We build sorting systems for parcel depots and sell them through regional dealers, who also install and service them. Depots without room for fixed conveyors ask for a driverless parcel-sorting robot that carries parcels to roll cages and puts them off sideways.

1. Carry up to 20 kg: one parcel of up to 500 x 350 x 350 mm, or two of up to 250 x 350 mm for different cages. All 20 kg may be in one of the two.
2. Put a parcel off to either side within 1 s, over a cage gate 750 mm high.
3. Travel at 2 m/s and turn on the spot. Fully loaded, reach that speed within 2 m and stop from it within 2 m, also when power fails.
4. Stay within 700 x 450 mm in plan, 950 mm in height and 75 kg empty.
5. Work indoors on dry, dusty, level concrete with dips of up to 5 mm under a wheel. Find its way by codes printed on the floor.
6. Run four hours on a charge, at 48 V. Our dock has three sprung contacts one above another, 9.5 mm apart, the middle one 52 mm above the floor. They carry 20 A, and the robot may arrive 20 mm off centre. Its own contacts must be dead away from the dock.
7. Notice obstacles ahead over at least 120 degrees. The area is fenced.
8. Have a stop button at the front; only a reset by hand may restart the drives. One person must be able to push a stopped robot away, even with a flat battery.
9. Let dealers change battery and tyres on site with hand tools.
10. We expect to sell 200 a year. Our shop cuts, bends, welds, machines and assembles; regional suppliers cast, forge, mould, extrude, print, form plastics, cut gears, make circuit boards and coat.

## Design

## What a tall, narrow robot must survive

I budget 60 kg empty and calculate with 65 kg, so 85 kg loaded. Three cases govern:

- **Start:** 2 m/s within 2 m needs 1 m/s². I set 1.1 m/s², which takes 2²/(2 x 1.1) = 1.82 m and 85 x 1.1 = 94 N at the floor.
- **Discharge:** 20 kg pushed sideways at 1.5 m/s² tries to tip the robot.
- **Power failure:** brakes alone must stop 85 kg.

## Choosing deck, support and drive

| Choice | Alternative | Why it loses |
|---|---|---|
| Two cross belts | Tilting tray, 400 wide | At 30° its edge drops 200 x sin 30° = 100 mm, to 752 mm: no margin over the gate |
| | One wide belt | Cannot release two parcels separately |
| Fixed round column | Lifting deck | The gate height never changes, so the lift is dead weight |
| | Full-height cabinet | About 9 kg in 1.5 mm steel; the tube weighs under 4 kg |
| Castors on load-sharing rockers | Wheels on springs, set to 39 % of the empty weight, 250 N in all | A loaded start needs friction of 94/250 = 0.38, and a dip lowers the wheel load |
| Geared wheel motors | The same motor driving directly | It gives 0.75 N m; a start needs 3.5 |

The deck is 630 x 400 mm. Each belt is 280 wide with 24 between them, so a 500 mm parcel lies on both. The belt surface is at 852 mm. The base is narrower than the deck, so the deck reaches the cage first.

## Keeping weight on the driven wheels

Each castor stands on a rocker pivoted in the chassis. Its swivel is 48 mm from the pivot; a fork 112 mm away on the other side presses on a cam follower in the wheel drive. Each castor thus sends on average 48/112 of its load to the wheel.

With drives of about 4.3 kg each, four castors carry 131 N apiece and the wheels 309 N together, 37 % of the weight. A start needs friction of 94/309 = 0.30 before castor drag.

The drives slide ±8 mm on hardened 12 mm rods. As a wheel drops, the body sinks too, so a dip of 8 x (112 + 33)/112 = 10 mm is followed even with the castor's 15 mm trail at its worst. The overhanging wheel puts roughly 60 N on each ball bush at rest; each is rated 410 N.

## The drive inside the wheel

The 70 mm motor drives a 12-tooth sun, three fixed-axis planets of 48 teeth and a 108-tooth ring: 9 to 1. The wheel gets 0.75 x 9 x 0.95 = 6.4 N m rated and 17 peak. A start takes 94/2 x 0.075 = 3.5 N m. At 2 m/s the 150 mm wheel turns at 255 rpm.

Two 60 x 78 bearings carry the wheel. Its load lies 8 mm outboard of the outer one, which sees about 255 N in a straight start, against a rating of 11.4 kN.

The 0.5 N m brake sits ahead of the gears: 0.5 x 9/0.075 = 60 N a wheel, 1.41 m/s², 1.42 m. The brakes' delay, 0.2 m for each 0.1 s, and their lowest torque have yet to be worked in. Such a stop needs friction of 120/309 = 0.39, or 120/255 = 0.47 with the rear castors unloaded and the front ones trailing inward.

## Moving parcels sideways

A 50 mm motor roller drives each belt over a stainless bed. With belt friction taken as 0.25, 20 kg needs 30 + 49 = 79 N, or 2.1 N m. The roller gives 2.5 rated and 5 peak, and acceleration lasts 0.67 s. A centred 350 mm parcel is clear after 373 mm of travel, in 0.71 s.

With a 350 mm high parcel over a roller, the tipping moment is 30 x 1.03 + 196 x 0.171 = 64 N m, against 85 at 2.5 m/s². The far castors lift at 525 x 0.123 + (267 - 42) x 0.157 = 100 N m: the near castors' load, then the near wheel's less the far one's, castors turned inward. If the empty robot weighs only 60 kg, it is 93 N m, so I do not go above 1.5 m/s².

Jacking screws tension the belts. A guide strip runs in the rollers' grooves and a vee in the bed. Three sensors per belt look across it from under a ridge on the end cover.

## Column and chassis

The tube is 160 x 2 mm. A side push that starts to tip the loaded robot, 120 N at the belt, gives 74 N m at the foot: 74 000/38 700 = 1.9 MPa. Strength does not set its size. It bolts to an 8 mm bridge welded between 3 mm side walls and bulkheads.

## What 200 a year allows

Flat sheet, sawn bar and turned parts need little tooling. Only tyres and pods get moulds of their own; the hood and end panels are bent over simple forms.

| Pieces | Material | Process |
|---|---|---|
| Chassis, battery box, column with plates | S235 | Laser, bend or saw, weld, paint |
| Rockers | S235, arms S355 | Saw, laser, weld, mill, ream |
| Belly plate, brackets, torque plates | S235 | Laser, bend or drill, zinc |
| Rods, pivot pins | Hardened shafting | Turn |
| Carriers; hubs, rims, idlers' tubes and heads | 6061 | Mill; turn |
| Spindles | 7075 | Turn, ream |
| Sun shafts, ring gears; planets | 42CrMo4; 16MnCr5 | Turn, then hob or broach |
| Cradle, side plates, electronics tray, bottom covers | 5052 | Laser, bend or mill |
| Slider beds | 304 | Laser, bend |
| Cross bars; tension blocks | 6061; S235 | Saw, drill, tap |
| Guards | DC01 | Laser, bend, paint yellow |
| Battery rails; divider, charging block | Acetal | Saw; mill |
| Charging strips; posts | Copper; brass | Laser; turn, plate |
| Hood, end panels; ribs | ABS | Cut, hot-bend; laser |
| Pods; end covers | ABS | Vacuum-form; mill |
| Light arches | Acrylic | Laser, rout |
| Tyres | TPU | Mould |

Motors, brakes, encoders, bearings, motor rollers, belts, castors, battery, reserve pack, warning labels and electronics, apart from the power board, are bought.

## Power, stopping and leads

The 48 V, 15 Ah battery holds 720 Wh, which allows 180 W on average for four hours. The battery switches its charging port, so the copper strips are dead until docked. They are 80 mm long, with screw holes 24 mm from the middle, so 20 mm of error is allowed for dock contacts up to 5 mm wide; the buyer has to confirm their width.

The red button acts through a two-channel relay on contactor, brakes and torque-off inputs. A reset button under the deck restores them. Beside it, a hold-to-run button lifts the brakes, once the red button is let go; with a flat battery it needs 24 V in its socket. For that a reserve pack of lithium cells hangs under the deck by two screws, with a lead and plug of its own. It stays unplugged until then, so that nothing drains it. It has no gauge: dealers renew it once it has been used, and every five years.

Deck leads run inside the column. Each drive's leads are tied to a mast that moves with it, then rise in a slack bow. The front panel's leads form loops, so it can be plugged in while lying in front of the robot.

## Building and servicing it

Weld and coat the chassis. Lift in the belly plate with both drives on their rods, then pin the rockers and add castors and electrics. Column, cradle and belt cassettes follow, then covers and battery.

The battery comes out after four panel screws, two thumb screws and its plugs. For a tyre, remove the pod and six rim screws; the gear case stays shut.

## Check against the brief

1. **Load and parcel sizes:** met by size: 280 mm belts for 250, 584 over both for 500, a 400 mm deck for 350; strength to be tested.
2. **Discharge:** 0.71 s by calculation, at 852 mm; to be tested.
3. **Speed, start, stop:** 2 m/s, 1.82 m and, before brake delay and tolerance, 1.42 m by calculation; grip on dust to be tested. Below a friction of 85/255 = 0.33, or 94/255 = 0.37 with 0.1 s of brake delay, the wheels need more load or other tyres. It turns on the spot.
4. **Size and mass:** met in size, 630 x 400 x 858 mm; about 60 kg, to be weighed.
5. **Floor:** 10 mm dips under a driven wheel by geometry, though over a dip one castor may hang free, and a discharge in that state must be tested; a camera between the wheels reads the codes. Dust to be tested.
6. **Energy and dock:** contacts match, 9.5 mm apart with the middle one at 52 mm, and their terminals take 27 A; four hours to be tested.
7. **View ahead:** met at the scanner's height, about 148° through the front slot; lower or overhanging obstacles may be missed. If the buyer expects any, sensors for those heights must be added.
8. **Stop and pushing:** met in part: the red button sits too low and must be let go first. Whether the latter is acceptable is a question for the buyer; the pushing force has to be measured. Letting go restarts nothing. With a flat battery the reserve pack serves: lifting both 7 W brakes for ten minutes takes 2.3 Wh of its 20.
9. **Service:** met; a tyre is changed together with its rim, to which it is bonded.
10. **Volume:** the processes suit 200 a year.

I accept these weak spots, except where I name a change:

- With all 20 kg on the rear belt, a start at 1.4 m/s² leaves the front castors almost no load by estimate. The controller must therefore cap the ramp at 1.1 m/s², and the load left on them has to be measured. With all 20 kg on the front belt, the brakes' 1.41 m/s² does the same to the rear castors. Front and rear castors must stand further apart, within 700 mm and with the rockers' 48 to 112 kept; how far has to be worked out for the brakes' highest torque, and tested.
- Empty, at 60 kg, a side push of about 80 N at the deck lifts castors. Wheels and castors must stand 25 mm further out on each side and the deck widen to 450 mm, though by the tipping sum above that only takes (353 x 0.148 + 151 x 0.182)/0.852 = 94 N. Axles, frame and belts have to be laid out anew for it. A person leaning on the deck can exceed even these 94 N, so the yellow guards on both sides carry labels against leaning and sideways pushing. Labels alone don't close this hazard: low ballast within the 75 kg has to be worked out, and access inside the fence agreed with the buyer.
- The stop button is only 168 mm above the floor. It must move up to the deck's front end, within a standing person's reach, which may cost some of the 70 mm of length left. With its plug it reaches 43 mm behind its panel and the end cover is only 17 mm deep, so a housing, and a way for its leads down the column, have to be worked out.
- The lidar is no safety scanner, so the fence is essential.
- Changing a belt means taking off the cassette's outer side plate.

The model that follows still has the narrow, short stance and the low stop button. Both hold up its release. The gentler ramps are settings and need no new parts.

design.py (build123d, millimetres) builds the pieces and their assembly, and ends with product, the parts list, where each made piece names the folder of its shop programs. Its other words: bodies: what moves as one, the first standing still; joins: how the copies of a body hold; joints: a tree, each at 0 in the pose drawn; stops: copies that meet at the end of a range; loops: pins that close a linkage; couples: gears, screws, belts and cables; rolls: how it runs on the floor; cables: drawn only; order: each copy with the way it comes from, and how far; show: about six seconds of the product at work; along: threaded on before the wire is fixed; carries: the load of its use; yearly: how many are made in a year; spec: the ratings, loads, sizes and flows of such a product; drives: what moves each axis; tools: tool points with their payload; tolerances: datums, sizes and fits that matter, by piece. Part 1 of 4:

FILE: design.py
"""Twin cross-belt parcel sorting robot: a differential-drive base on load-sharing rockers, a fixed column and a deck with two sideways belts."""
import functools
import math

from build123d import *


# Side outline of the base, from the crown down one end: a flat, then an arc (flat length, radius, degrees)
BASE_TOP = 282
OUTLINE = [(4, 2400, 5.1), (4, 64, 77.9), (8, 200, 7), (32, 200, 5), (42, 250, 7), (4, 46, 78)]
SKIN_T, SKIN_HALF, SEAM = 3, 156.7, 0.5
TRIM_D, TRIM_WEB, TRIM_LIP = 180, 3, 1.5  # the rubber trim between hood and column
TUCK = 30  # the end panels run this much short of the underside, along the outline
ARCH_T, ARCH_PROUD, ARCH_IN, ARCH_HOLE = 12, 2, 26, 5
LED_W, LED_T, LED_GROOVE, LED_DEEP, LED_LEAD = 8, 2, (4, 9), 8.5, 190  # the groove's insets and depth, and the run at which the lead leaves it
RIB_T, RIB_IN, RIB_SCREW_IN, INSERT_D = 10, 25, 16, 5  # ribs behind the skins
POD_WALL, POD_R, POD_CREST, POD_DEEP, POD_COVE, POD_SLOPE = 2.5, 26, 24, 22, 10, 32
POD_NOTCH, POD_CASTOR_NOTCH = (144, 29), 64  # room for wheel and castors in the pod's lower rim
POD_RIB_Y, POD_SCREW_X, POD_HOOK_Z, POD_LIFT, POD_PLAY = 128, 164, 200, 7, 1.6
BUTTON_X, BUTTON_Z, BUTTON_D, STOP_D = 110, 168, 22, 16
BRACE_X, BRACE_H, BRACE_HOLE = (-90, 142), 38, 28  # bonded behind the stop button, to take a blow of the hand
DOOR_SCREW_Z, INSERT_DEEP = (168, 112), 10  # the rear panel comes off for the battery
SONAR_X, SONAR_Z, SONAR_D = (8, 28), 126, 15
SLOT_W, SLOT_H, SLOT_Z = 280, 14, 104
LINER, LINER_WINDOW, PANEL_SCREW_X = (286, 24), 236, 128  # the front panel comes off for the electrics, by two screws in the ends of its slot
HOOK_X, HOOK_REACH, HOOK_BOND, HOOK_T, HOOK_LEAD = 60, 8, 22, 8, 1.5  # tongues that hold its top edge under the hood

# Chassis
FRAME_T, BEND_R, WALL_X, BAY_Y = 3, 3, 154, 88
BELLY_Z, BELLY_T, BELLY_HALF, BELLY_Y = 20, 5, 128, 118
BELLY_SCREWS = [(x, y) for y in (107, -107) for x in (-100, 0, 100)]
BRIDGE_Z, BRIDGE_T = 228, 8
TRAY_Z, TRAY_END, LIP_Z, LIP_HALF, LEDGE_X, STAY_W = 70, 246, 36, 80, 170, 6
PAD_GAP_X, PAD_GAP_Y, PAD_NOTCH_Y, PAD_NOTCH_Z = 104, (144, 242), 172, 81  # the castors' pads swing through tray and wall, so that the castors stand in the very corners
TAB, TAB_PLAY, BULKHEAD_TABS = 30, 0.2, (130, 190)
CASTOR_GAP_Y, CASTOR_GAP_Z, ARM_GAP_X, WINDOW, WINDOW_AT = 165, 50, 117, (84, 120), (192, 167)
LEAD_GAP, FLANGE_GAP, BRIDGE_HOLE = (88, 28), (112, 44), 60
GROMMET_X, GROMMET_Z, GROMMET_HOLE = (-50, 0, 50), 200, 40
CASTOR_X, CASTOR_Y, CASTOR_H, CASTOR_HOLES, CASTOR_TRAIL, CASTOR_D = 138, 208, 66, 48, 15, 50
CLINCH = {4: (5.4, 7.9, 2), 5: (6.4, 8.7, 2)}  # shank, body, height
STANDOFF_D = {3: 4.2, 4: 7.1}
TAP_DRILL = {3: 2.5, 4: 3.3, 5: 4.2, 6: 5, 8: 6.8}
PRESS = 0.02  # how much smaller a seat is than the ring, pin or bush that is pressed into it
CLEAR = {3: 3.4, 4: 4.5, 5: 5.5, 6: 6.6, 8: 9}
PITCH = {3: 0.5, 4: 0.7, 5: 0.8, 6: 1, 8: 1.25}

# Wheel drive. The X_ sizes are distances from the robot's middle, along the axle
WHEEL_D, WHEEL_W, RIM_D, TRACK = 150, 36, 134, 314
RIM_BORE, RIM_PCD = 118, 126
AXLE_Z = WHEEL_D / 2
X_ENCODER, X_BRAKE, X_SHIELD, X_CARRIER, X_STACK, X_SPINDLE, X_HUB, X_SEAL, X_NOSE, X_GEARS, X_CAP = 42, 54, 79, 88, 99, 120, 130, 140, 159, 160, 171
CARRIER_W, CARRIER_H, CARRIER_T = 162, 80, X_SPINDLE - X_CARRIER
FLANGE_D, TIE_PCD, STATOR_D, PILOT_D, STACK = 86, 78, 70, 68, 10
STATOR_BORE = STATOR_D + 0.05  # with room for the adhesive
BRAKE_D, BRAKE_PCD, BRAKE_SCREWS, TAIL_D = 46, 40, (30, 150, 270), 6
LEAD_R, LEAD_ANGLES, LEAD_HOLE, ENCODER_SCREW_R, ENCODER_PLATE_T = 30, (70, 90, 110), 4, 11.5, 3
ENCODER_D, ENCODER_HUB_D = 32, 12
MAST_W, TIE_Z, TIE_D, TIE_W, TIE_T = 20, 74, 15, 3.6, 1.2  # the leads are tied to a mast, so that they flex above it
MODULE, SUN_TEETH, PLANET_TEETH, RING_TEETH, SHIFT, BACKLASH, FACE = 0.8, 12, 48, 108, 0.3, 0.06, 10
RATIO = RING_TEETH / SUN_TEETH
PLANET_R, PLANET_ANGLES = MODULE * (SUN_TEETH + PLANET_TEETH) / 2, (0, 120, 240)
RING_D, RING_PCD, RING_W, CAP_T = 112, 98, X_CAP - X_GEARS, 4
WHEEL_BEARINGS, X_CIRCLIP, X_FRONT_BEARING, X_REAR_BEARING = (130, 144), 154, 130, 82
WAVE = (25.6, 21.4, 0.3, 1.4)  # the wave washer that preloads the rotor's bearings: outside, bore, sheet, working height
ROD_D, ROD_X, ROD_Y, BUSH_D, BUSH_L, BUSH_DEEP, TRAVEL = 12, 104, 65, 21, 30, 76, 8
BUSH_BORE = BUSH_D + 0.03  # with room for retaining compound, which keeps the bushes from fretting, and in place while the rods are fed through
ROD_Z = BELLY_Z + BELLY_T
ROD_L = BRIDGE_Z - ROD_Z
CARRIER_TOP = AXLE_Z + CARRIER_H / 2
SLEEVE = (25, 13, BRIDGE_Z - CARRIER_TOP - TRAVEL)  # the bump stop: outside, bore, length

# Rockers. Each castor stands on a lever whose fork presses the drive of its side down, so that the wheels carry
# over a third of the weight at any load, and take their share of it when the robot heels
PIVOT_Y, PIVOT_Z, PIVOT_D, PIVOT_HOLE, PIVOT_PLAY = 160, 56, 12, 12.3, 0.5
PIVOT_BUSH, PIVOT_GROOVE = (14, 12, 20, 1), (11.5, 1.1, 1.4)  # outside, length, flange, its thickness; DIN 471 12 x 1: groove, its width, land beyond it
PIVOT_RIB_X, PIVOT_RIB_Y, PIVOT_RIB_LOW, PIVOT_RIB_TABS = 97, 236, (36, 42, 62), (115, 190)
BOSS = 2 * (CASTOR_H - PIVOT_Z)  # the square bar that holds the bushes
BOSS_L, BOSS_X = WALL_X - PIVOT_RIB_X - FRAME_T - 2 * (PIVOT_PLAY + PIVOT_BUSH[3]), (WALL_X + PIVOT_RIB_X + FRAME_T) / 2
PAD_T, PAD_W, PAD_L, PAD_NECK, PAD_ROOT = 6, 64, 62, 42, 4
ARM_X, ARM_T, ARM_TOP, ARM_LOW, ARM_HEEL, JAW, JAW_REACH, FORK_PLAY = 125, 6, 62, 44, 38, 7, 4, 0.2
FOLLOWER_Y, FOLLOWER_Z, FOLLOWER, FOLLOWER_STUD, FOLLOWER_SEAT = 48, 52, (16, 11, 0.6), (6, 12), (17.5, 3.5)  # the roller: across, wide, side washers

# Battery and electrics
FLOOR_Z = TRAY_Z + FRAME_T
RAIL_X, RAIL_W, RAIL_H, RAIL_Y, RAIL_HOLES, THUMB_Y = 85, 20, 10, (98, 256), (128, 218), 246
BOX_T, BOX_H, BOX_PLAY, EAR_W, EAR_SLOT, TOE_X, TOE_L = 2, 70, 1, 74, (7, 5.5), (100, 141), 20
BATTERY, BATTERY_Y, BATTERY_SCREWS = (260, 128, 112), 159, (110, 90)
BOX_Z, BOX_HALF = FLOOR_Z + RAIL_H, BATTERY[0] / 2 + BOX_PLAY + BOX_T
KEEPER_Y, KEEPER_TABS, KEEPER_FLARE, KEEPER_Z = (96, 240), (140, 205), (9, 25), BOX_Z + BOX_T + 1.5  # the battery's side guides
BLOCK, BLOCK_Z, BLOCK_SCREW_X, STRIP, STRIP_PITCH, STRIP_SCREW_X, STRIP_SUNK = (124, 30, 10), 52, 54, (80, 7, 4), 9.5, 24, 3
SHELF, SHELF_Y, SHELF_Z, SHELF_T = (276, 140), -166, TRAY_Z + 12, 2
TONGUE_X, TONGUE_W, TONGUE_L, SHELF_POSTS, ARM_W = 60, 30, 12, [(-76, -228), (76, -228)], 20
SHELF_TOP = SHELF_Z + SHELF_T
CONTROLLER, CONTROLLER_AT = (80, 116, 36), (-96, -158)
DRIVER, DRIVER_AT, UNIT_SCREWS = (86, 112, 36), (0, -156), (64, 96)
LIDAR, LIDAR_AT, LIDAR_SCREW_Y = 40, (0, -242), 14
BOARD, BOARD_AT, BOARD_HOLES, BOARD_Z = (84, 116, 1.6), (95, -158), (74, 106), SHELF_Z + 10
BOARD_PLUGS = {"J1": (-35, 38), "J5": (-36, 22), "J6": (-36, 11), "J4": (-36, -2), "J9": (-36, -28), "J2": (-21, -51), "J7": (-4, -52), "J8": (8, -52), "J3": (23, -52), "J10": (-7, -38), "J11": (24, -39)}
SWITCHGEAR, SWITCHGEAR_X, SWITCHGEAR_Z, SWITCHGEAR_SCREW, SWITCHGEAR_GRIP = (56, 56, 34), 108, 186, 20, 24
RELAY, RELAY_X, RELAY_Z, RELAY_SCREW = (80, 28, 34), 106, 141, 33
CAMERA, CAMERA_Z, CAMERA_SCREWS, CAMERA_WINDOW, LENS_HOLE = (56, 56, 40), 104, 44, 60, 46
BRACKET_T, BRACKET_LEG_Y, BRACKET_SCREWS = 2, 46, (36, 120)
ANTENNA_Z = 182

# Column
COLUMN_D, COLUMN_WALL, COLUMN_PLATE = 160, 2, 6
FOOT_Z, CRADLE_Z = BRIDGE_Z + BRIDGE_T, 730
COLUMN_L = CRADLE_Z - FOOT_Z - 2 * COLUMN_PLATE
FOOT_SCREWS = [(-100, 0), (100, 0), *((x, y) for x in (-84, 84) for y in (-70, 70))]
DOWEL_D, DOWEL_SLIP, DOWEL_SLOT, FOOT_DOWELS = 6, 6.1, 2, [(-100, -28), (100, 28)]  # the second dowel lies in a slot, so much longer than wide
FOOT, FOOT_HOLE, FOOT_WINDOW, HEAD, HEAD_HOLE, HEAD_SCREWS = (228, 176), 120, 12, 180, 80, 144

# Deck. Heights in a cassette are measured from the rollers' axes
ROLLER_Z, ROLLER_D, ROLLER_X, BELT_W, BELT_T, BELT_Y = 825, 50, 171, 280, 2, 152
DECK_HALF, DECK_TOP, DECK_LOW, DECK_R = 200, 25, -61, (26, 20)
PLATE_Y, PLATE_T, DIVIDER_T = 142, 4, 12
COVER_T, COVER_EDGE = 17, 6
RIDGE_HALF, RIDGE_H, RIDGE_T, RIDGE_R = 158, 8, 10.8, 8  # along the top of each end cover, above the belt
COVER_WALL, COVER_FLOOR = 4, 3
COVER_SCREWS = [(-142, -38), (142, -38)]
GUARD_T, GUARD_X, GUARD_TOP, GUARD_R, GUARD_SCREW_Y = 1.5, 198, -17, 14, 123
LABEL, LABEL_Z = (240, 24, 0.3), -31  # on the guards' flat outer faces, against leaning and sideways pushing
CRADLE_T, CRADLE_HALF, CRADLE_SLOPE, CRADLE_Y, CRADLE_SCREW_Y = 3, 166, (114, 134), 256, 85
CARD_SCREWS, CARD_SCREW_Y = (-100, -68, 68, 100), 240
CARD, CARD_Y = (216, 50, 20), 221  # the roller drivers in the cradle
RESERVE, RESERVE_AT, RESERVE_SCREW = (112, 54, 38), (40, 124), 48  # under the cradle, it lifts the brakes when the battery is flat
RELEASE_SPOT, RESET_SPOT, SOCKET_SPOT, SOCKET_HOLE = (-88, 165), (-88, 118), (-54, 165), 12.2  # brake release, hand reset and the release's 24 V socket, under the rear of the deck
BOTTOM_T, BOTTOM_GAP = 2, 1  # the covers that shut the deck from below between cradle and side plate
BAR, BAR_X, BAR_SCREWS = (30, 15), 150, 16
BAR_Z = DECK_LOW + GUARD_T + BAR[1] / 2
BED_T, BED_HALF, BED_FLANGE, BED_VEE, BED_SCREWS, GUIDE_W, GUIDE_H = 2, 136, 110, (11, 6), [(-85, 7), (85, 7)], 6, 3
TENSION, TENSION_X, TENSION_SCREWS, JACK_OUT, IDLER_END, SHAFT_FLATS = (30, 26, 11.5), 129, 16, 6, 10, 10
JACK_L, JACK_SEAT, JACK_KEY_HOLE, TORQUE_T, ROLLER_COLLAR, ROLLER_NUT = 40, (5.2, 2), 4, 6, 18, (18, 6)
IDLER_SLOT = (-13, 8)  # inward the idler slackens the belt until its guide strip passes over the rollers; outward it takes up 1.9 %
IDLER_L, IDLER_BORE, HEAD_BORE, HEAD_L, HEAD_LIP = 276, 38, 40, 14, 2
ROLLER_LEAD, LEAD_WINDOW, SLIDE_IN = (-88, -42), 25, 14
EYE, EYE_XS, EYE_Z, EYE_POCKET = (26, 17.5, 8.5), (-135, -18, 99), 17.5, (36, 28, 9.3)  # parcel sensors under the ridge; those of the other belt stand 36 to the side
EYE_TILT, EYE_RUN_OUT, EYE_SEAT = 3, 24, (33, 12.5)  # their seats aim the beams upward, by more than the 2 degrees that they may squint: where a seat runs out, its width and lower edge
EYE_SCREW, EYE_FOOT, EYE_LENS = 6, 4, 11.7  # from the middle between a sensor's screws

UP = (Align.CENTER, Align.CENTER, Align.MIN)
DOWN = (Align.CENTER, Align.CENTER, Align.MAX)
HALF_TURN = Rot(0, 0, 180)
BOTH = (Location(), HALF_TURN)
SIDEWAYS, ENDWAYS = Location(Plane.YZ), Location(Plane.XZ)


# ---------------------------------------------------------------- sketches and features that several pieces share
def polar(r, degrees):
    return r * math.cos(math.radians(degrees)), r * math.sin(math.radians(degrees))


def grid(dx, dy):
    return [(x * dx / 2, y * dy / 2) for x in (-1, 1) for y in (-1, 1)]


def around(at, spots):
    return [(at[0] + x, at[1] + y) for x, y in spots]


def facing(x, y, z, way):
    """A place whose z axis points the given way."""
    return Location(Plane((x, y, z), x_dir=(0, 1, 0) if abs(way[0]) > 0.9 else (1, 0, 0), z_dir=way))


STRETCHES = [part for flat, r, turn in OUTLINE for part in ((flat, 0), (r * math.radians(turn), 1 / r))]  # length, curvature
STATIONS = [sum(length for length, _ in STRETCHES[:k]) for k in range(len(STRETCHES) + 1)]
PANEL_SEAM = (STATIONS[4] + STATIONS[5]) / 2
PANEL_END = STATIONS[-1] - TUCK
HOOD_SCREWS, PANEL_SCREWS = (30, 150, PANEL_SEAM - 25), (PANEL_SEAM + 25, PANEL_END - 40)


def on_outline(run, inset=0):
    """The point that lies so far along the side outline and so far inside it, and the outline's slope there."""
    y, z, slope = 0, BASE_TOP, 0
    for length, curve in STRETCHES:
        step = max(min(run, length), 0)
        chord = 2 * math.sin(step * curve / 2) / curve if curve else step
        y, z = y + chord * math.cos(slope + step * curve / 2), z - chord * math.sin(slope + step * curve / 2)
        slope, run = slope + step * curve, run - length
    return y - inset * math.sin(slope), z - inset * math.cos(slope), slope


def spot(run, inset=0):
    return on_outline(run, inset)[:2]


def follow(start, end, inset):
    """Draws the side outline between two runs."""
    for a, b, (_, curve) in zip(STATIONS, STATIONS[1:], STRETCHES):
        a, b = max(a, start), min(b, end)
        if b - a > 1e-6 and curve:
            ThreePointArc(spot(a, inset), spot((a + b) / 2, inset), spot(b, inset))
        elif b - a > 1e-6:
            Line(spot(a, inset), spot(b, inset))


def band(start, end, outer, inner, both=False):
    """A band along the side outline, between two insets."""
    with BuildSketch() as sketch:
        with BuildLine():
            follow(start, end, outer)
            follow(start, end, inner)
            Line(spot(start, outer), spot(start, inner))
            Line(spot(end, outer), spot(end, inner))
        make_face()
        if both:
            mirror(about=Plane.YZ)
    return sketch.sketch


def side_face(inset):
    """The whole side outline, so far inside the skin."""
    with BuildSketch() as sketch:
        with BuildLine():
            follow(0, STATIONS[-1], inset)
            low = spot(STATIONS[-1], inset)
            Polyline(low, (0, low[1]), spot(0, inset))
        make_face()
        mirror(about=Plane.YZ)
    return sketch.sketch


def on_front(x, z, inset=0):
    """A place on a flat of the front panel, facing out."""
    k = next(k for k in range(4, len(STRETCHES), 2) if spot(STATIONS[k + 1])[1] <= z <= spot(STATIONS[k])[1])
    _, top, slope = on_outline(STATIONS[k])
    y, height = spot(STATIONS[k] + (top - z) / math.sin(slope), inset)
    return facing(x, -y, height, (0, -math.sin(slope), math.cos(slope)))


def door_spots(inset=0):
    """Where the rear panel is screwed to its ribs, facing out."""
    return [HALF_TURN * on_front(side * (WALL_X - RIB_T / 2), z, inset) for side in (-1, 1) for z in DOOR_SCREW_Z]


def panel_spots(inset):
    """Where the front panel is screwed to the electronics tray, facing out."""
    return [on_front(side * PANEL_SCREW_X, SLOT_Z, inset) for side in (-1, 1)]


def folded(points, t, r):
    """The section of a bent sheet: points on its middle line, its thickness and its inner radius."""
    points = [Vector(p) for p in points]
    ways = [(b - a).normalized() for a, b in zip(points, points[1:])]
    left = [Vector(-w.Y, w.X) for w in ways]
    with BuildSketch() as sketch:
        with BuildLine():
            for side in (t / 2, -t / 2):
                last = points[0] + left[0] * side
                for k, corner in enumerate(points[1:-1]):
                    turn = math.copysign(1, ways[k].cross(ways[k + 1]).Z)
                    centre = corner - ways[k] * (r + t / 2) * math.tan(math.radians(ways[k].get_angle(ways[k + 1])) / 2) + left[k] * turn * (r + t / 2)
                    a, m, b = (centre + n * (side - turn * (r + t / 2)) for n in (left[k], (left[k] + left[k + 1]).normalized(), left[k + 1]))
                    Line(last, a)
                    ThreePointArc(a, m, b)
                    last = b
                Line(last, points[-1] + left[-1] * side)
            for point, n in ((points[0], left[0]), (points[-1], left[-1])):
                Line(point + n * t / 2, point - n * t / 2)
        make_face()
    return sketch.sketch


def lathe_section(outside, inside=None):
    """Half the section of a round piece, from its (diameter, z) points outside and in the bore, both with z rising."""
    inside = inside or [(0, outside[0][1]), (0, outside[-1][1])]
    with BuildSketch(Plane.XZ) as sketch:
        Polygon(*[(d / 2, z) for d, z in outside + inside[::-1]], align=None)
    return sketch.sketch


def blind_hole(d, depth):
    """A drilled hole below each current location, with the drill's point."""
    Cylinder(d / 2, depth, align=DOWN, mode=Mode.SUBTRACT)
    with Locations((0, 0, -depth)):
        Cone(0, d / 2, 0.3 * d, align=DOWN, mode=Mode.SUBTRACT)


def tapped(d, depth):
    """A blind tapped hole below each current location: the thread, then three pitches of core hole."""
    Cylinder(d / 2, depth, align=DOWN, mode=Mode.SUBTRACT)
    blind_hole(TAP_DRILL[d], depth + 3 * PITCH[d])


def countersunk(d):
    """The seat of an ISO 10642 head."""
    CounterSinkHole(CLEAR[d] / 2, 1.12 * d, counter_sink_angle=90)


def flank_points(teeth, shift, backlash, radii, phase=0):
    """For each tooth, the points of its two involute flanks at the given radii."""
    pitch_r, pressure = MODULE * teeth / 2, math.radians(20)
    base_r = pitch_r * math.cos(pressure)

    def half(r):
        roll = math.acos(min(base_r / r, 1))
        thick = MODULE * (math.pi / 2 + 2 * shift * math.tan(pressure)) - backlash
        return math.degrees(thick / (2 * pitch_r) + math.tan(pressure) - pressure - math.tan(roll) + roll)

    middles = [(k + phase) * 360 / teeth for k in range(teeth)]
    return [([polar(r, a - half(r)) for r in radii], [polar(r, a + half(r)) for r in radii[::-1]]) for a in middles]


def gear_section(teeth, shift):
    root, tip = MODULE * (teeth / 2 - 1.25 + shift), MODULE * (teeth / 2 + 1 + shift)
    low = max(root, MODULE * teeth / 2 * math.cos(math.radians(20)))
    flanks = flank_points(teeth, shift, BACKLASH, (root, low, (low + tip) / 2, tip))
    with BuildSketch() as sketch:
        with BuildLine():
            for (rise, fall), (following, _) in zip(flanks, flanks[1:] + flanks[:1]):
                foot = 0 if low - root < 0.15 else 1
                if foot:
                    Line(*rise[:2])
                    Line(*fall[2:])
                ThreePointArc(rise[foot], *rise[2:])
                RadiusArc(rise[-1], fall[0], -tip)
                ThreePointArc(*fall[:2], fall[3 - foot])
                Line(fall[-1], following[0])
        make_face()
    return sketch.sketch


RING_BORE, RING_ROOT_D = 84.6, MODULE * (RING_TEETH + 2.5 - 2 * SHIFT)


def ring_gaps(points=3):
    """The involute flanks of the gaps that the broach leaves in the ring gear, each by so many points."""
    radii = [(RING_BORE + (RING_ROOT_D - RING_BORE) * k / (points - 1)) / 2 for k in range(points)]
    return flank_points(RING_TEETH, -SHIFT, -BACKLASH, radii, 0.5)


def deck_section(inset=0, low_r=DECK_R[1]):
    """The outline that side plates, divider and end covers share."""
    with BuildSketch() as sketch:
        with Locations((0, (DECK_TOP + DECK_LOW) / 2)):
            Rectangle(2 * (DECK_HALF - inset), DECK_TOP - DECK_LOW - 2 * inset)
        fillet(sketch.vertices().group_by(Axis.Y)[-1], DECK_R[0] - inset)
        fillet(sketch.vertices().group_by(Axis.Y)[0], low_r - inset)
    return sketch.sketch


# ---------------------------------------------------------------- covers of the base
def make_hood():
    with BuildPart() as hood:
        extrude(Plane.YZ * band(SEAM / 2, PANEL_SEAM - SEAM / 2, 0, SKIN_T), SKIN_HALF, both=True)
        with Locations((0, 0, BASE_TOP)):
            Hole(COLUMN_D / 2 + TRIM_WEB)
    return hood.part


def make_column_trim():
    """A length of U section on the edge of each half of the hood."""
    with BuildPart() as trim:
        extrude(Plane.YZ * band(SEAM / 2, TRIM_D, -TRIM_LIP, SKIN_T + TRIM_LIP), TRIM_D, both=True)
        with Locations((0, 0, BASE_TOP)):
            Cylinder(TRIM_D / 2, TRIM_D, mode=Mode.INTERSECT)
            Cylinder(COLUMN_D / 2 + 0.1, TRIM_D, mode=Mode.SUBTRACT)
        add(make_hood(), mode=Mode.SUBTRACT)
    return trim.part


def make_front_panel():
    with BuildPart() as panel:
        extrude(Plane((0, 0, 0), (0, -1, 0), (-1, 0, 0)) * band(PANEL_SEAM + SEAM / 2, PANEL_END, 0, SKIN_T), SKIN_HALF, both=True)
        for place, d in ((on_front(-BUTTON_X, BUTTON_Z), BUTTON_D), (on_front(BUTTON_X, BUTTON_Z), STOP_D), *((on_front(x, SONAR_Z), SONAR_D) for x in SONAR_X)):
            with Locations(place):
                Cylinder(d / 2 + 0.1, 4 * SKIN_T, mode=Mode.SUBTRACT)
        with BuildSketch(Plane(on_front(0, SLOT_Z))):
            RectangleRounded(SLOT_W, SLOT_H, 4)
        extrude(amount=2 * SKIN_T, both=True, mode=Mode.SUBTRACT)
    return panel.part


def make_rear_panel():
    with BuildPart() as panel:
        extrude(Plane.YZ * band(PANEL_SEAM + SEAM / 2, PANEL_END, 0, SKIN_T), SKIN_HALF, both=True)
        extrude(Plane.YZ * band(STATIONS[9] + 26, PANEL_END + 1, -1, SKIN_T + 1), STRIP[0] / 2 + 8, both=True, mode=Mode.SUBTRACT)  # mouth for the charging dock
        with Locations(*door_spots()):
            Cylinder(CLEAR[4] / 2, 4 * SKIN_T, mode=Mode.SUBTRACT)
    return panel.part


def make_button_brace():
    with BuildPart() as brace:
        with Locations((sum(BRACE_X) / 2, 0)):
            Box(BRACE_X[1] - BRACE_X[0], BRACE_H, RIB_T, align=UP)
        with Locations((BUTTON_X, 0)):
            Hole(BRACE_HOLE / 2)
    return brace.part


def make_slot_liner():
    """It stiffens the slot from behind, and its ends take the panel's two screws"""
    with BuildPart() as liner:
        with BuildSketch():
            RectangleRounded(*LINER, 6)
            RectangleRounded(LINER_WINDOW, SLOT_H, 4, mode=Mode.SUBTRACT)
        extrude(amount=RIB_T)
        with Locations((-PANEL_SCREW_X, 0), (PANEL_SCREW_X, 0)):
            Hole(CLEAR[4] / 2)
    return liner.part


def make_panel_tongue():
    """Bonded behind the front panel's top edge, it wedges in under the hood"""
    tip, heel = PANEL_SEAM - HOOK_REACH, PANEL_SEAM + HOOK_BOND
    with BuildPart() as tongue:
        with BuildSketch():
            with BuildLine():
                follow(PANEL_SEAM, heel, SKIN_T)
                Polyline(spot(heel, SKIN_T), spot(heel, SKIN_T + HOOK_T), spot(tip, SKIN_T + HOOK_T), spot(tip, SKIN_T + HOOK_LEAD), spot(PANEL_SEAM, SKIN_T))
            make_face()
        extrude(amount=RIB_T, dir=(0, 0, 1))
    return tongue.part


def rib(start, end, screws):
    with BuildPart() as part:
        extrude(band(start, end, SKIN_T, RIB_IN), RIB_T, dir=(0, 0, 1))
        with Locations(*[(*spot(run, RIB_SCREW_IN), RIB_T) for run in screws]):
            Hole(INSERT_D / 2)  # for M4 heat-set inserts
    return part.part


def make_hood_rib():
    return rib(8, PANEL_SEAM - 6, HOOD_SCREWS)


RIB_EDGE_SPOTS = [(Pos(WALL_X - RIB_T, 0, 0) * SIDEWAYS).inverse() * place for place in door_spots(SKIN_T)[:2]]


def make_panel_rib():
    with BuildPart() as part:
        add(rib(PANEL_SEAM + 6, PANEL_END - 10, PANEL_SCREWS))
        with Locations(*RIB_EDGE_SPOTS):
            blind_hole(INSERT_D, INSERT_DEEP)  # these take inserts at the rear only
    return part.part


SIDE_SCREWS = [(side * y, z) for side in (-1, 1) for y, z in (spot(run, RIB_SCREW_IN) for run in HOOD_SCREWS + PANEL_SCREWS)]


def led_groove():
    """The strip's groove, with a notch at either side for its lead"""
    near, far = LED_GROOVE
    with BuildSketch() as sketch:
        add(band(0, PANEL_END - 5, near, far, both=True))
        add(band(LED_LEAD - 2, LED_LEAD + 2, far - 1, ARCH_IN + 4))
        mirror(about=Plane.YZ)
        fillet(sketch.vertices().sort_by(Axis.Y)[:4], 2)
    return sketch.sketch


def make_light_arch():
    with BuildPart() as arch:
        extrude(band(0, PANEL_END, -ARCH_PROUD, ARCH_IN, both=True), ARCH_T, dir=(0, 0, 1))
        extrude(Plane.XY.offset(ARCH_T) * led_groove(), LED_DEEP, dir=(0, 0, -1), mode=Mode.SUBTRACT)
        with Locations(*[(y, z, ARCH_T) for y, z in SIDE_SCREWS]):
            Hole(ARCH_HOLE / 2)
    return arch.part


POD_COVE_AT = polar(POD_R + POD_COVE, 90 - POD_SLOPE)
POD_FLAT, POD_FACE = POD_CREST + POD_COVE_AT[0], POD_DEEP - POD_R + POD_COVE_AT[1] - POD_COVE  # where the sunk face begins, and its height


def pod_body(wall=0):
    """The pod as a solid, less a wall: a round border that falls to a sunk flat face."""
    r, centre = POD_R - wall, POD_DEEP - POD_R
    rim = POD_CREST - math.sqrt(r**2 - centre**2)
    turn = Vector(POD_CREST, centre) + Vector(polar(r, 90 - POD_SLOPE))
    with BuildPart() as body:
        with BuildSketch(Plane((0, BASE_TOP, 0), (0, -1, 0), (-1, 0, 0))) as border:
            with BuildLine():
                RadiusArc((rim, 0), turn, r)
                RadiusArc(turn, (POD_FLAT, POD_FACE - wall), -POD_COVE - wall)
                Polyline((POD_FLAT, POD_FACE - wall), (POD_FLAT, 0), (rim, 0))
            make_face()
        sweep(border.sketch, side_face(0).wire(), is_frenet=False)
        extrude(side_face(POD_FLAT), POD_FACE - wall, dir=(0, 0, 1))
    return body.part


def pod_notches():
    with BuildSketch() as sketch:
        RectangleRounded(POD_NOTCH[0], 2 * POD_NOTCH[1], 5)
        with Locations((-CASTOR_Y, 0), (CASTOR_Y, 0)):
            RectangleRounded(POD_CASTOR_NOTCH, 2 * POD_NOTCH[1], 5)
    return sketch.sketch


def make_side_pod():
    with BuildPart() as pod:
        add(pod_body())
        add(pod_body(POD_WALL), mode=Mode.SUBTRACT)
        extrude(pod_notches(), POD_DEEP, dir=(0, 0, 1), mode=Mode.SUBTRACT)
    return pod.part


ARCH_X = WALL_X + FRAME_T + ARCH_T
POD_X = ARCH_X + 0.3
POD_BACK = POD_X + POD_FACE - POD_WALL


def make_pod_rib():
    """Bonded inside the pod: its hook drops over the side wall, and its foot is screwed down from below."""
    spine, toe, lip = POD_BACK - 12, POD_SCREW_X - 6, WALL_X - 0.2
    with BuildPart() as part:
        with BuildSketch() as shape:
            Polygon((toe, FLOOR_Z), (POD_BACK, FLOOR_Z), (POD_BACK, POD_HOOK_Z + 13), (lip - 8, POD_HOOK_Z + 13), (lip - 8, POD_HOOK_Z - 5), (lip - 2, POD_HOOK_Z - 5), (lip, POD_HOOK_Z - 3),
                    (lip, POD_HOOK_Z + 1), (spine, POD_HOOK_Z + 1), (spine, FLOOR_Z + 16), (toe, FLOOR_Z + 16), align=None)
            fillet([v for v in shape.vertices() if abs(v.X - spine) < 0.01], 4)
        extrude(amount=RIB_T / 2, both=True)
        with Locations(facing(POD_SCREW_X, FLOOR_Z, 0, (0, -1, 0))):
            blind_hole(INSERT_D, INSERT_DEEP)
    return part.part


# ---------------------------------------------------------------- chassis
def make_side_wall():
    with BuildPart() as wall:
        with BuildSketch():
            add(side_face(SKIN_T + 1))
            with Locations((0, AXLE_Z + TRAVEL - 40)):
                SlotCenterToCenter(80, WHEEL_D + 10, rotation=90, mode=Mode.SUBTRACT)  # wheel arch
            with Locations(*SIDE_SCREWS):
                Circle(CLEAR[4] / 2, mode=Mode.SUBTRACT)
            for side in (-1, 1):
                with Locations((side * (PAD_NOTCH_Y + PAD_GAP_Y[1]) / 2, 0)):
                    RectangleRounded(PAD_GAP_Y[1] - PAD_NOTCH_Y, 2 * PAD_NOTCH_Z, 2, mode=Mode.SUBTRACT)  # for the castor's pad
                with Locations((side * (CASTOR_GAP_Y + 60), 0)):
                    RectangleRounded(120, 2 * CASTOR_GAP_Z, 4, mode=Mode.SUBTRACT)  # the castor swings through here
                with Locations((side * PIVOT_Y, PIVOT_Z)):
                    Circle(PIVOT_HOLE / 2, mode=Mode.SUBTRACT)
                with Locations((side * WINDOW_AT[0], WINDOW_AT[1])):
                    RectangleRounded(*WINDOW, 16, mode=Mode.SUBTRACT)  # cable and service window
                with Locations((side * POD_RIB_Y, POD_HOOK_Z + 12)):
                    RectangleRounded(RIB_T + POD_PLAY, 26, 0.3, mode=Mode.SUBTRACT)  # for the pod's hook
                with Locations(*[(side * (BAY_Y + FRAME_T / 2), z) for z in BULKHEAD_TABS]):
                    Rectangle(FRAME_T + TAB_PLAY, TAB + TAB_PLAY, mode=Mode.SUBTRACT)
                with Locations((side * POD_RIB_Y, TRAY_Z + FRAME_T / 2), *[(side * y, KEEPER_Z + FRAME_T / 2) for y in KEEPER_TABS]):
                    Rectangle(TAB + TAB_PLAY, FRAME_T + TAB_PLAY, mode=Mode.SUBTRACT)
        extrude(amount=FRAME_T)
    return wall.part


SWITCHGEAR_SPOTS, RELAY_SPOTS = ([(-screw, 0), (screw, 0)] for screw in (SWITCHGEAR_SCREW, RELAY_SCREW))
BULKHEAD_NUTS = [(x + dx, z) for x, z, spots in ((-SWITCHGEAR_X, SWITCHGEAR_Z, SWITCHGEAR_SPOTS), (SWITCHGEAR_X, SWITCHGEAR_Z, SWITCHGEAR_SPOTS), (RELAY_X, RELAY_Z, RELAY_SPOTS)) for dx, _ in spots]


def make_bulkhead():
    """Drawn as the rear one. The front one, turned half round, takes the switchgear's nuts and the electronics tray's tongues."""
    y, z = BAY_Y + FRAME_T / 2, ROD_Z + FRAME_T / 2
    with BuildPart() as bulkhead:
        extrude(Plane.YZ * folded([(BELLY_Y, z), (y, z), (y, BRIDGE_Z)], FRAME_T, BEND_R), WALL_X, both=True)
        with BuildSketch(Plane.XZ.offset(-BAY_Y)):
            with Locations((-2 * ARM_GAP_X, 0), (2 * ARM_GAP_X, 0)):
                RectangleRounded(2 * ARM_GAP_X, 2 * TRAY_Z, 2)  # the rockers' arms pass here
        extrude(amount=BELLY_Y, both=True, mode=Mode.SUBTRACT)
        with Locations(*[(0, y, tab) for tab in BULKHEAD_TABS]):
            Box(2 * (WALL_X + FRAME_T), FRAME_T, TAB)
        with BuildSketch(Plane.XZ.offset(-y)):
            with Locations(*[(x, GROMMET_Z) for x in GROMMET_X]):
                Circle(GROMMET_HOLE / 2)
            with Locations(*[(-x, height) for x, height in BULKHEAD_NUTS]):
                Circle(CLINCH[4][0] / 2)
            with Locations((-TONGUE_X, SHELF_Z + FRAME_T / 2), (TONGUE_X, SHELF_Z + FRAME_T / 2)):
                Rectangle(TONGUE_W + 1, FRAME_T)
        extrude(amount=FRAME_T, both=True, mode=Mode.SUBTRACT)
        with Locations(*[(x, y, z) for x, y in BELLY_SCREWS if y > 0]):
            Cylinder(CLINCH[5][0] / 2, 2 * FRAME_T, mode=Mode.SUBTRACT)
    return bulkhead.part


MOUNTS = [(side * RAIL_X, y) for side in (-1, 1) for y in RAIL_HOLES]
TRAY_POSTS = [(x, -y) for x, y in SHELF_POSTS]


def make_castor_tray():
    """The rear one takes the battery's rails and the charging block, the front one the electronics tray's standoffs."""
    y, z, root, end = TRAY_END - FRAME_T / 2, TRAY_Z + FRAME_T / 2, BAY_Y + FRAME_T, PAD_GAP_Y[1] + STAY_W
    with BuildPart() as tray:
        with BuildSketch(Plane.XY.offset(TRAY_Z)):
            with Locations((0, (root + end) / 2)):
                Rectangle(2 * WALL_X, end - root)
            with Locations((0, POD_RIB_Y)):
                RectangleRounded(2 * LEDGE_X, TAB, 3)  # tabs, on whose ends the pods stand
            with Locations(*[(side * (PAD_GAP_X + PAD_W / 2), sum(PAD_GAP_Y) / 2) for side in (-1, 1)]):
                RectangleRounded(PAD_W, PAD_GAP_Y[1] - PAD_GAP_Y[0], 3, mode=Mode.SUBTRACT)  # beyond each pad a stay is left, which ties the wall's end
            with Locations((0, TRAY_END)):
                Rectangle(2 * (LIP_HALF + FRAME_T), 2 * (FRAME_T + BEND_R + 2), mode=Mode.SUBTRACT)  # the lip and its bend reliefs
        extrude(amount=FRAME_T)
        extrude(Plane.YZ * folded([(root, z), (y, z), (y, LIP_Z)], FRAME_T, BEND_R), LIP_HALF, both=True)
        with BuildSketch():
            with Locations((0, TRAY_END)):
                RectangleRounded(*LEAD_GAP, 4)  # way for the charging leads
            with Locations(*[(side * (PIVOT_RIB_X + FRAME_T / 2), tab) for side in (-1, 1) for tab in PIVOT_RIB_TABS]):
                Rectangle(FRAME_T + TAB_PLAY, TAB + TAB_PLAY)
            for spots, d in ((TRAY_POSTS, STANDOFF_D[4]), ([*MOUNTS, (-POD_SCREW_X, POD_RIB_Y), (POD_SCREW_X, POD_RIB_Y)], CLEAR[4])):
                with Locations(*spots):
                    Circle(d / 2)
        extrude(amount=2 * FLOOR_Z, mode=Mode.SUBTRACT)
        with Locations(*[facing(side * BLOCK_SCREW_X, TRAY_END, BLOCK_Z, (0, 1, 0)) for side in (-1, 1)]):
            Hole(CLINCH[4][0] / 2, FRAME_T)
    return tray.part


def make_pivot_rib():
    """Welded under the tray and to the bulkhead, it holds the inner end of a rocker's pin."""
    root, (at_root, at_pin, at_end) = BAY_Y + FRAME_T, PIVOT_RIB_LOW
    with BuildPart() as part:
        with BuildSketch():
            Polygon((root, TRAY_Z), (root, at_root), (PIVOT_Y + PIVOT_D, at_pin), (PIVOT_RIB_Y, at_end), (PIVOT_RIB_Y, TRAY_Z), align=None)
            with Locations(*[(tab, TRAY_Z) for tab in PIVOT_RIB_TABS]):
                Rectangle(TAB, 2 * FRAME_T)
            with Locations((PIVOT_Y, PIVOT_Z)):
                Circle(PIVOT_HOLE / 2, mode=Mode.SUBTRACT)
        extrude(amount=FRAME_T / 2, both=True)
    return part.part


ROD_SPOTS = grid(2 * ROD_X, 2 * ROD_Y)


def make_bridge():
    with BuildPart() as bridge:
        Box(2 * WALL_X, 2 * (BAY_Y + FRAME_T), BRIDGE_T, align=DOWN)
        Hole(BRIDGE_HOLE / 2)
        with Locations(*FOOT_SCREWS):
            Hole(4)  # M8
        with Locations(*FOOT_DOWELS):
            Hole((DOWEL_D - PRESS) / 2)
        with Locations(*ROD_SPOTS):
            Hole(CLEAR[5] / 2)
    return bridge.part


def make_belly_plate():
    """Drawn with its underside up."""
    with BuildPart() as plate:
        with BuildSketch():
            RectangleRounded(2 * BELLY_HALF, 2 * BELLY_Y, 8)
            with Locations((-BELLY_HALF, 0), (BELLY_HALF, 0)):
                RectangleRounded(*FLANGE_GAP, 8, mode=Mode.SUBTRACT)  # the drives' flanges sink in here
            Circle(CAMERA_WINDOW / 2, mode=Mode.SUBTRACT)
        extrude(amount=-BELLY_T)
        with Locations(*BELLY_SCREWS):
            countersunk(5)
        with Locations(*ROD_SPOTS):
            Hole(CLEAR[5] / 2)  # the rods find their places from the bushes before they are tightened
        with Locations(*grid(*BRACKET_SCREWS)):
            Hole(2)  # M4
    return plate.part


# ---------------------------------------------------------------- wheel drive and suspension
TIE_SPOTS = [polar(TIE_PCD / 2, a) for a in range(45, 360, 90)]
RING_SPOTS = [polar(RING_PCD / 2, a) for a in range(0, 360, 60)]
RIM_SPOTS = [polar(RIM_PCD / 2, a) for a in range(30, 360, 60)]
BRAKE_SPOTS = [polar(BRAKE_PCD / 2, a) for a in BRAKE_SCREWS]
ENCODER_SPOTS = [(-ENCODER_SCREW_R, 0), (ENCODER_SCREW_R, 0)]
STATOR_SEAT = X_STACK + STACK - X_CARRIER
CARRIER_CORNER, ROD_CLEAR, LEAD_IN = 4, 14, 0.8
FOLLOWER_SPOTS, FOLLOWER_THREAD = [(side * FOLLOWER_Y, FOLLOWER_Z - AXLE_Z) for side in (-1, 1)], FOLLOWER_STUD[1] + 2


def make_drive_carrier():
    """The motor's housing, with two ball bushes and a sunk cam follower at each side. z = 0 is its inboard face."""
    with BuildPart() as carrier:
        with BuildSketch():
            RectangleRounded(CARRIER_W, CARRIER_H, CARRIER_CORNER)
        extrude(amount=CARRIER_T)
        revolve(lathe_section([(STATOR_BORE + 2 * LEAD_IN, 0), (STATOR_BORE, LEAD_IN), (STATOR_BORE, STATOR_SEAT), (PILOT_D, STATOR_SEAT), (PILOT_D, CARRIER_T - LEAD_IN), (PILOT_D + 2 * LEAD_IN, CARRIER_T)]), Axis.Z, mode=Mode.SUBTRACT)
        with Locations(*TIE_SPOTS):
            Hole(CLEAR[4] / 2)
        with Locations(*[facing(side * ROD_Y, CARRIER_H / 2, CARRIER_T / 2, (0, 1, 0)) for side in (-1, 1)]):
            CounterBoreHole(ROD_CLEAR / 2, BUSH_BORE / 2, BUSH_DEEP)
            Cone(BUSH_D / 2 - 0.2, BUSH_D / 2 + LEAD_IN, LEAD_IN + 0.2, align=DOWN, mode=Mode.SUBTRACT)
        with Locations(*[(x, y, CARRIER_T - FOLLOWER_SEAT[1]) for x, y in FOLLOWER_SPOTS]):
            Cylinder(FOLLOWER_SEAT[0] / 2, FOLLOWER_SEAT[1], align=UP, mode=Mode.SUBTRACT)
            tapped(FOLLOWER_STUD[0], FOLLOWER_THREAD)
    return carrier.part


BUSH_SPACER = (BUSH_D - 0.2, ROD_CLEAR + 3, BUSH_DEEP - 2 * BUSH_L - 0.2)  # outside, bore, length; the bore clears the bushes' seals


def make_bush_spacer():
    return ring(*BUSH_SPACER)


# z = 0 is the face on the carrier; seats for two 61812 outside, a 6001 and a 12 x 22 x 7 seal inside; groove DIN 471 60 x 2
SPINDLE_L, SPINDLE_FLANGE, SPINDLE_GROOVE = X_NOSE - X_SPINDLE, 9, (57, X_CIRCLIP - X_SPINDLE, 2.15)
SPINDLE_OUT = [(PILOT_D - 1, -2), (PILOT_D - 0.03, -1.5), (PILOT_D - 0.03, 0), (FLANGE_D, 0), (FLANGE_D, SPINDLE_FLANGE), (65, SPINDLE_FLANGE), (65, X_HUB - X_SPINDLE), (60, X_HUB - X_SPINDLE), (60, SPINDLE_L - 0.6), (58.8, SPINDLE_L)]
SPINDLE_IN = [(33, -2), (32, -1.5), (32, 8), (28, 10), (28, 18), (20, 18), (20, X_SEAL - X_SPINDLE), (22, X_SEAL - X_SPINDLE), (22, SPINDLE_L - 1), (23, SPINDLE_L)]
PIN_D, PIN_DEEP = 6, 10


def make_spindle():
    d, z, wide = SPINDLE_GROOVE
    with BuildPart() as spindle:
        revolve(lathe_section(SPINDLE_OUT, SPINDLE_IN), Axis.Z)
        revolve(lathe_section([(62, z), (62, z + wide)], [(d, z), (d, z + wide)]), Axis.Z, mode=Mode.SUBTRACT)
        with Locations(*TIE_SPOTS):
            Hole(2)  # M4
        with Locations(*[(*polar(PLANET_R, a), SPINDLE_L) for a in PLANET_ANGLES]):
            Cylinder(PIN_D / 2, PIN_DEEP + 1, align=DOWN, mode=Mode.SUBTRACT)
            blind_hole(PIN_D - 0.2, PIN_DEEP + 2)
    return spindle.part


# z = 0 is the brake's friction face; seat for a 6000 and its wave washer
SHIELD_T, X_WAVE = X_CARRIER - X_SHIELD, X_REAR_BEARING - WAVE[3]
SHIELD_OUT = [(FLANGE_D - 1, 0), (FLANGE_D, 0.5), (FLANGE_D, SHIELD_T), (STATOR_BORE - 0.03, SHIELD_T), (STATOR_BORE - 0.03, SHIELD_T + 1.5), (STATOR_D - 1, SHIELD_T + 2)]
SHIELD_IN = [(22, 0), (22, X_WAVE - X_SHIELD), (26, X_WAVE - X_SHIELD), (26, SHIELD_T + 1.5), (27, SHIELD_T + 2)]


def make_end_shield():
    with BuildPart() as shield:
        revolve(lathe_section(SHIELD_OUT, SHIELD_IN), Axis.Z)
        with Locations(*TIE_SPOTS):
            Hole(CLEAR[4] / 2)
        with Locations(*BRAKE_SPOTS):
            Hole(1.5)  # M3
        with Locations(*[polar(LEAD_R, a) for a in LEAD_ANGLES]):
            Hole(LEAD_HOLE / 2)
    return shield.part


# z = 0 is the encoder's end: brake and encoder, 6000, knurled seat of the rotor hub, collar, 6001 and seal, hob run-out, sun
X_SHAFT, X_ROTOR_HUB, ROTOR_HUB_L = X_ENCODER + 1, X_STACK - 2, 16
SUN_D, SUN_FROM, SUN_TO = MODULE * (SUN_TEETH + 2 + 2 * SHIFT), X_GEARS - X_SHAFT, X_GEARS + FACE - X_SHAFT
SHAFT_OUT = [(d, x - X_SHAFT) for d, x in [
    (TAIL_D - 1, X_SHAFT), (TAIL_D, X_SHAFT + 0.5), (TAIL_D, 80), (9, 80), (10.01, 80.5), (10.01, X_REAR_BEARING + 8), (13, X_REAR_BEARING + 8), (13, X_ROTOR_HUB - 1), (14.03, X_ROTOR_HUB), (14.03, X_ROTOR_HUB + ROTOR_HUB_L),
    (16, X_ROTOR_HUB + ROTOR_HUB_L), (16, X_FRONT_BEARING), (12.01, X_FRONT_BEARING), (12.01, 148), (SUN_D, 150), (8, 150), (8, X_GEARS)]]
KEY, KEY_AT, KEY_DEEP = (6, 2, 2), X_SHIELD - 4 - X_SHAFT, 1.2  # DIN 6885 A 2 x 2 x 6


def make_rotor_shaft():
    with BuildPart() as shaft:
        revolve(lathe_section(SHAFT_OUT), Axis.Z)
        extrude(Plane.XY.offset(SUN_FROM) * gear_section(SUN_TEETH, SHIFT), FACE, dir=(0, 0, 1))
        with BuildSketch(Plane(facing(0, TAIL_D / 2 - KEY_DEEP, KEY_AT, (0, 1, 0)))):
            SlotOverall(KEY[0], KEY[1] - PRESS, rotation=90)
        extrude(amount=KEY[2], mode=Mode.SUBTRACT)
    return shaft.part


ROTOR_HUB_OUT = [(39, 0), (39.96, 0.5), (39.96, ROTOR_HUB_L - 2), (44, ROTOR_HUB_L - 2), (44, ROTOR_HUB_L)]
ROTOR_HUB_IN = [(14, 0), (14, ROTOR_HUB_L - 0.5), (15, ROTOR_HUB_L)]


def make_rotor_hub():
    with BuildPart() as hub:
        revolve(lathe_section(ROTOR_HUB_OUT, ROTOR_HUB_IN), Axis.Z)
    return hub.part


# z = 0 is the spindle's nose; seat for a 608, groove DIN 471 8 x 0.8
PIN_COLLAR = 2.5
PIN_OUT = [(5.2, -PIN_DEEP), (PIN_D + 0.03, 1 - PIN_DEEP), (PIN_D + 0.03, 0), (11, 0), (11, PIN_COLLAR), (8, PIN_COLLAR), (8, 11), (7.4, 11.3)]
PIN_GROOVE = (7.6, PIN_COLLAR + 7, 0.9)


def make_planet_pin():
    d, z, wide = PIN_GROOVE
    with BuildPart() as pin:
        revolve(lathe_section(PIN_OUT), Axis.Z)
        revolve(lathe_section([(9, z), (9, z + wide)], [(d, z), (d, z + wide)]), Axis.Z, mode=Mode.SUBTRACT)
    return pin.part


PLANET_D, PLANET_SEAT = MODULE * (PLANET_TEETH + 2 - 2 * SHIFT), X_NOSE + PIN_COLLAR - X_GEARS
PLANET_IN = [(19, 0), (19, PLANET_SEAT), (21.99, PLANET_SEAT), (21.99, FACE - 0.5), (23, FACE)]

def make_planet():
    with BuildPart() as planet:
        extrude(gear_section(PLANET_TEETH, -SHIFT), FACE, dir=(0, 0, 1))
        revolve(lathe_section(PLANET_IN), Axis.Z, mode=Mode.SUBTRACT)
    return planet.part


RING_PILOT, RING_SEAT_POSITION = RING_D - 0.03, 0.03  # a close slip fit in the hub centres the ring on the planets
RING_OUT = [(RING_D - 1, 0), (RING_PILOT, 0.5), (RING_PILOT, RING_W)]


def make_ring_gear():
    gaps = ring_gaps()
    with BuildPart() as ring:
        revolve(lathe_section(RING_OUT), Axis.Z)
        with BuildSketch():
            with BuildLine():
                for (rise, fall), (following, _) in zip(gaps, gaps[1:] + gaps[:1]):
                    ThreePointArc(*rise)
                    Line(rise[-1], fall[0])
                    ThreePointArc(*fall)
                    Line(fall[-1], following[0])
            make_face()
            with Locations(*RING_SPOTS):
                Circle(CLEAR[4] / 2)
        extrude(amount=RING_W, mode=Mode.SUBTRACT)
    return ring.part


# z = 0 is the inboard end; outside the flange and the spigot for the rim, inside seats for two 61812, then for the ring gear and the cap
X_TYRE = TRACK / 2 - WHEEL_W / 2
HUB_L, RIM_FROM, RING_SEAT = X_TYRE + WHEEL_W - X_HUB, X_TYRE - X_HUB, X_GEARS - X_HUB
HUB_OUT = [(RIM_D - 1, 0), (RIM_D, 0.5), (RIM_D, RIM_FROM), (RIM_BORE - 0.06, RIM_FROM), (RIM_BORE - 0.06, HUB_L - 0.5), (RIM_BORE - 1, HUB_L)]
HUB_SEAT = 77.97  # N7, since the outer rings turn in aluminium
RELIEF_D, RELIEF_DEEP = 90, 2  # the ring gear's shoulder begins outside the planets' tips, which reach 87.5
HUB_IN = [(79, 0), (HUB_SEAT, 0.5), (HUB_SEAT, 10), (73, 10), (73, 14), (HUB_SEAT, 14), (HUB_SEAT, 25), (81, RING_SEAT - RELIEF_DEEP), (RELIEF_D, RING_SEAT - RELIEF_DEEP), (RELIEF_D, RING_SEAT),
          (RING_D, RING_SEAT), (RING_D, HUB_L - 0.5), (RING_D + 1, HUB_L)]
RING_THREAD = 12


def make_wheel_hub():
    with BuildPart() as hub:
        revolve(lathe_section(HUB_OUT, HUB_IN), Axis.Z)
        with Locations(*[(x, y, RING_SEAT) for x, y in RING_SPOTS]):
            tapped(4, RING_THREAD)
        with Locations(*RIM_SPOTS):
            Hole(2)  # M4
    return hub.part


RIM_OUT, RIM_IN = ([(d + edge, 0), (d, 0.5), (d, WHEEL_W - 0.5), (d + edge, WHEEL_W)] for d, edge in ((RIM_D, -1), (RIM_BORE, 1)))


def make_wheel_rim():
    """The tyre is bonded to it, and the two come off by six screws while the gear case stays shut."""
    with BuildPart() as rim:
        revolve(lathe_section(RIM_OUT, RIM_IN), Axis.Z)
        with Locations(*RIM_SPOTS):
            Hole(CLEAR[4] / 2)
    return rim.part


def make_wheel_cap():
    """It shuts the gears' grease in, on flange sealant"""
    with BuildPart() as cap:
        Cylinder(RING_D / 2 - 0.2, CAP_T, align=UP)
        with Locations(*[(x, y, CAP_T) for x, y in RING_SPOTS]):
            countersunk(4)
    return cap.part


SPACER = (65, 60.2, WHEEL_BEARINGS[1] - WHEEL_BEARINGS[0] - 10)  # outside, bore, length


def make_bearing_spacer():
    return ring(*SPACER)


def make_tyre():
    with BuildPart() as tyre:
        Cylinder(WHEEL_D / 2, WHEEL_W)
        fillet(tyre.edges().filter_by(GeomType.CIRCLE), 4)
        Hole(RIM_D / 2)
    return tyre.part


MAST_NECK = round(math.sqrt(TIE_D**2 - ENCODER_PLATE_T**2), 2)


def make_encoder_plate():
    with BuildPart() as plate:
        with BuildSketch():
            Circle(BRAKE_D / 2 + 2)
            RectangleRounded(MAST_W, TIE_Z + 6, 2, align=(Align.CENTER, Align.MIN))
            with Locations(*[(side * (MAST_NECK + MAST_W) / 2, TIE_Z) for side in (-1, 1)]):
                Rectangle(MAST_W, TIE_W + 1, mode=Mode.SUBTRACT)  # notches for the cable tie
        extrude(amount=ENCODER_PLATE_T)
        Hole(5)
        with Locations(*BRAKE_SPOTS):
            Hole(CLEAR[3] / 2)
        with Locations(*ENCODER_SPOTS):
            Hole(1.5)  # M3
    return plate.part


ROD_OUT, ROD_THREAD = [(ROD_D - 1.6, 0), (ROD_D, 0.8), (ROD_D, ROD_L - 0.8), (ROD_D - 1.6, ROD_L)], 13  # g6, as the shafting is sold


def make_guide_rod():
    with BuildPart() as rod:
        revolve(lathe_section(ROD_OUT), Axis.Z)
        with Locations(facing(0, 0, 0, (0, 0, -1)), (0, 0, ROD_L)):
            tapped(5, ROD_THREAD)
    return rod.part


def ring(outside, bore, length, edge=0):
    with BuildPart() as part:
        Cylinder(outside / 2, length, align=UP)
        if edge:
            chamfer(part.edges().filter_by(GeomType.CIRCLE), edge)
        Hole(bore / 2)
    return part.part


def make_bump_sleeve():
    """It rides on the carrier, and meets the bridge at the top of the travel."""
    return ring(*SLEEVE)


DROOP_T = AXLE_Z - CARRIER_H / 2 - TRAVEL - ROD_Z


def make_droop_washer():
    return ring(26, ROD_D, DROOP_T)


def make_rocker_boss():
    """Its bore is reamed H7 after welding."""
    with BuildPart() as boss:
        Box(BOSS, BOSS, BOSS_L)
        Hole(PIVOT_BUSH[0] / 2)
        chamfer(boss.edges().filter_by(GeomType.CIRCLE), PIVOT_BUSH[3])
    return boss.part


FORK_AT, FORK_W = (FOLLOWER_Y - PIVOT_Y, FOLLOWER_Z - PIVOT_Z), FOLLOWER[0] + FORK_PLAY


def fork_slot(wide=FORK_W):
    """The slot in which the cam follower rolls, 2 deeper than it needs."""
    with BuildSketch() as sketch:
        with Locations((FORK_AT[0] + 2 - FORK_W / 2, FORK_AT[1])):
            SlotCenterToCenter(FORK_W, wide)
    return sketch.sketch


def make_rocker_arm(slot=FORK_W):
    """Drawn about the pivot. Its heel is welded to two faces of the boss."""
    (y, z), half, jaw = FORK_AT, BOSS / 2, FOLLOWER[0] / 2 + JAW
    tip, throat, top, low, heel = y - JAW_REACH, y + FOLLOWER[0], *(height - PIVOT_Z for height in (ARM_TOP, ARM_LOW, ARM_HEEL))
    with BuildPart() as arm:
        with BuildSketch() as shape:
            Polygon((tip, z + jaw), (tip, z - jaw), (throat, z - jaw), (throat + JAW * 2, low), (-2 * BOSS, low), (-BOSS, heel), (half - 2, heel), (half - 2, -half), (-half, -half), (-half, top),
                    (throat + JAW * 2, top), (throat, z + jaw), align=None)
            chamfer(shape.vertices().group_by(Axis.X)[0], 3)
            add(fork_slot(slot), mode=Mode.SUBTRACT)
        extrude(amount=ARM_T / 2, both=True)
    return arm.part


def make_castor_pad():
    """Drawn about the castor's swivel. Its neck is welded on top of the boss."""
    root, neck = PIVOT_Y - PAD_ROOT - CASTOR_Y, PAD_NECK - PAD_W / 2
    with BuildPart() as pad:
        with BuildSketch() as shape:
            Polygon((-PAD_W / 2, root), (neck, root), (neck, -PAD_L / 2), (PAD_W / 2, -PAD_L / 2), (PAD_W / 2, PAD_L / 2), (-PAD_W / 2, PAD_L / 2), align=None)
            fillet(shape.vertices(), 4)
        extrude(amount=PAD_T / 2, both=True)
        with Locations(*grid(CASTOR_HOLES, CASTOR_HOLES)):
            Hole(3)  # M6
    return pad.part


CLIP_SPAN = WALL_X + FRAME_T - PIVOT_RIB_X + 2 * PIVOT_PLAY  # between the circlips, outside wall and rib
PIVOT_HALF = CLIP_SPAN / 2 + PIVOT_GROOVE[1] + PIVOT_GROOVE[2]
PIVOT_OUT = [(PIVOT_D - 1, -PIVOT_HALF), (PIVOT_D, 0.5 - PIVOT_HALF), (PIVOT_D, PIVOT_HALF - 0.5), (PIVOT_D - 1, PIVOT_HALF)]  # g6, as the shafting is sold
PIVOT_GROOVES = (-CLIP_SPAN / 2 - PIVOT_GROOVE[1], CLIP_SPAN / 2)


def make_pivot_pin():
    d, wide, _ = PIVOT_GROOVE
    with BuildPart() as pin:
        revolve(lathe_section(PIVOT_OUT), Axis.Z)
        for z in PIVOT_GROOVES:
            revolve(lathe_section([(PIVOT_D + 1, z), (PIVOT_D + 1, z + wide)], [(d, z), (d, z + wide)]), Axis.Z, mode=Mode.SUBTRACT)
    return pin.part
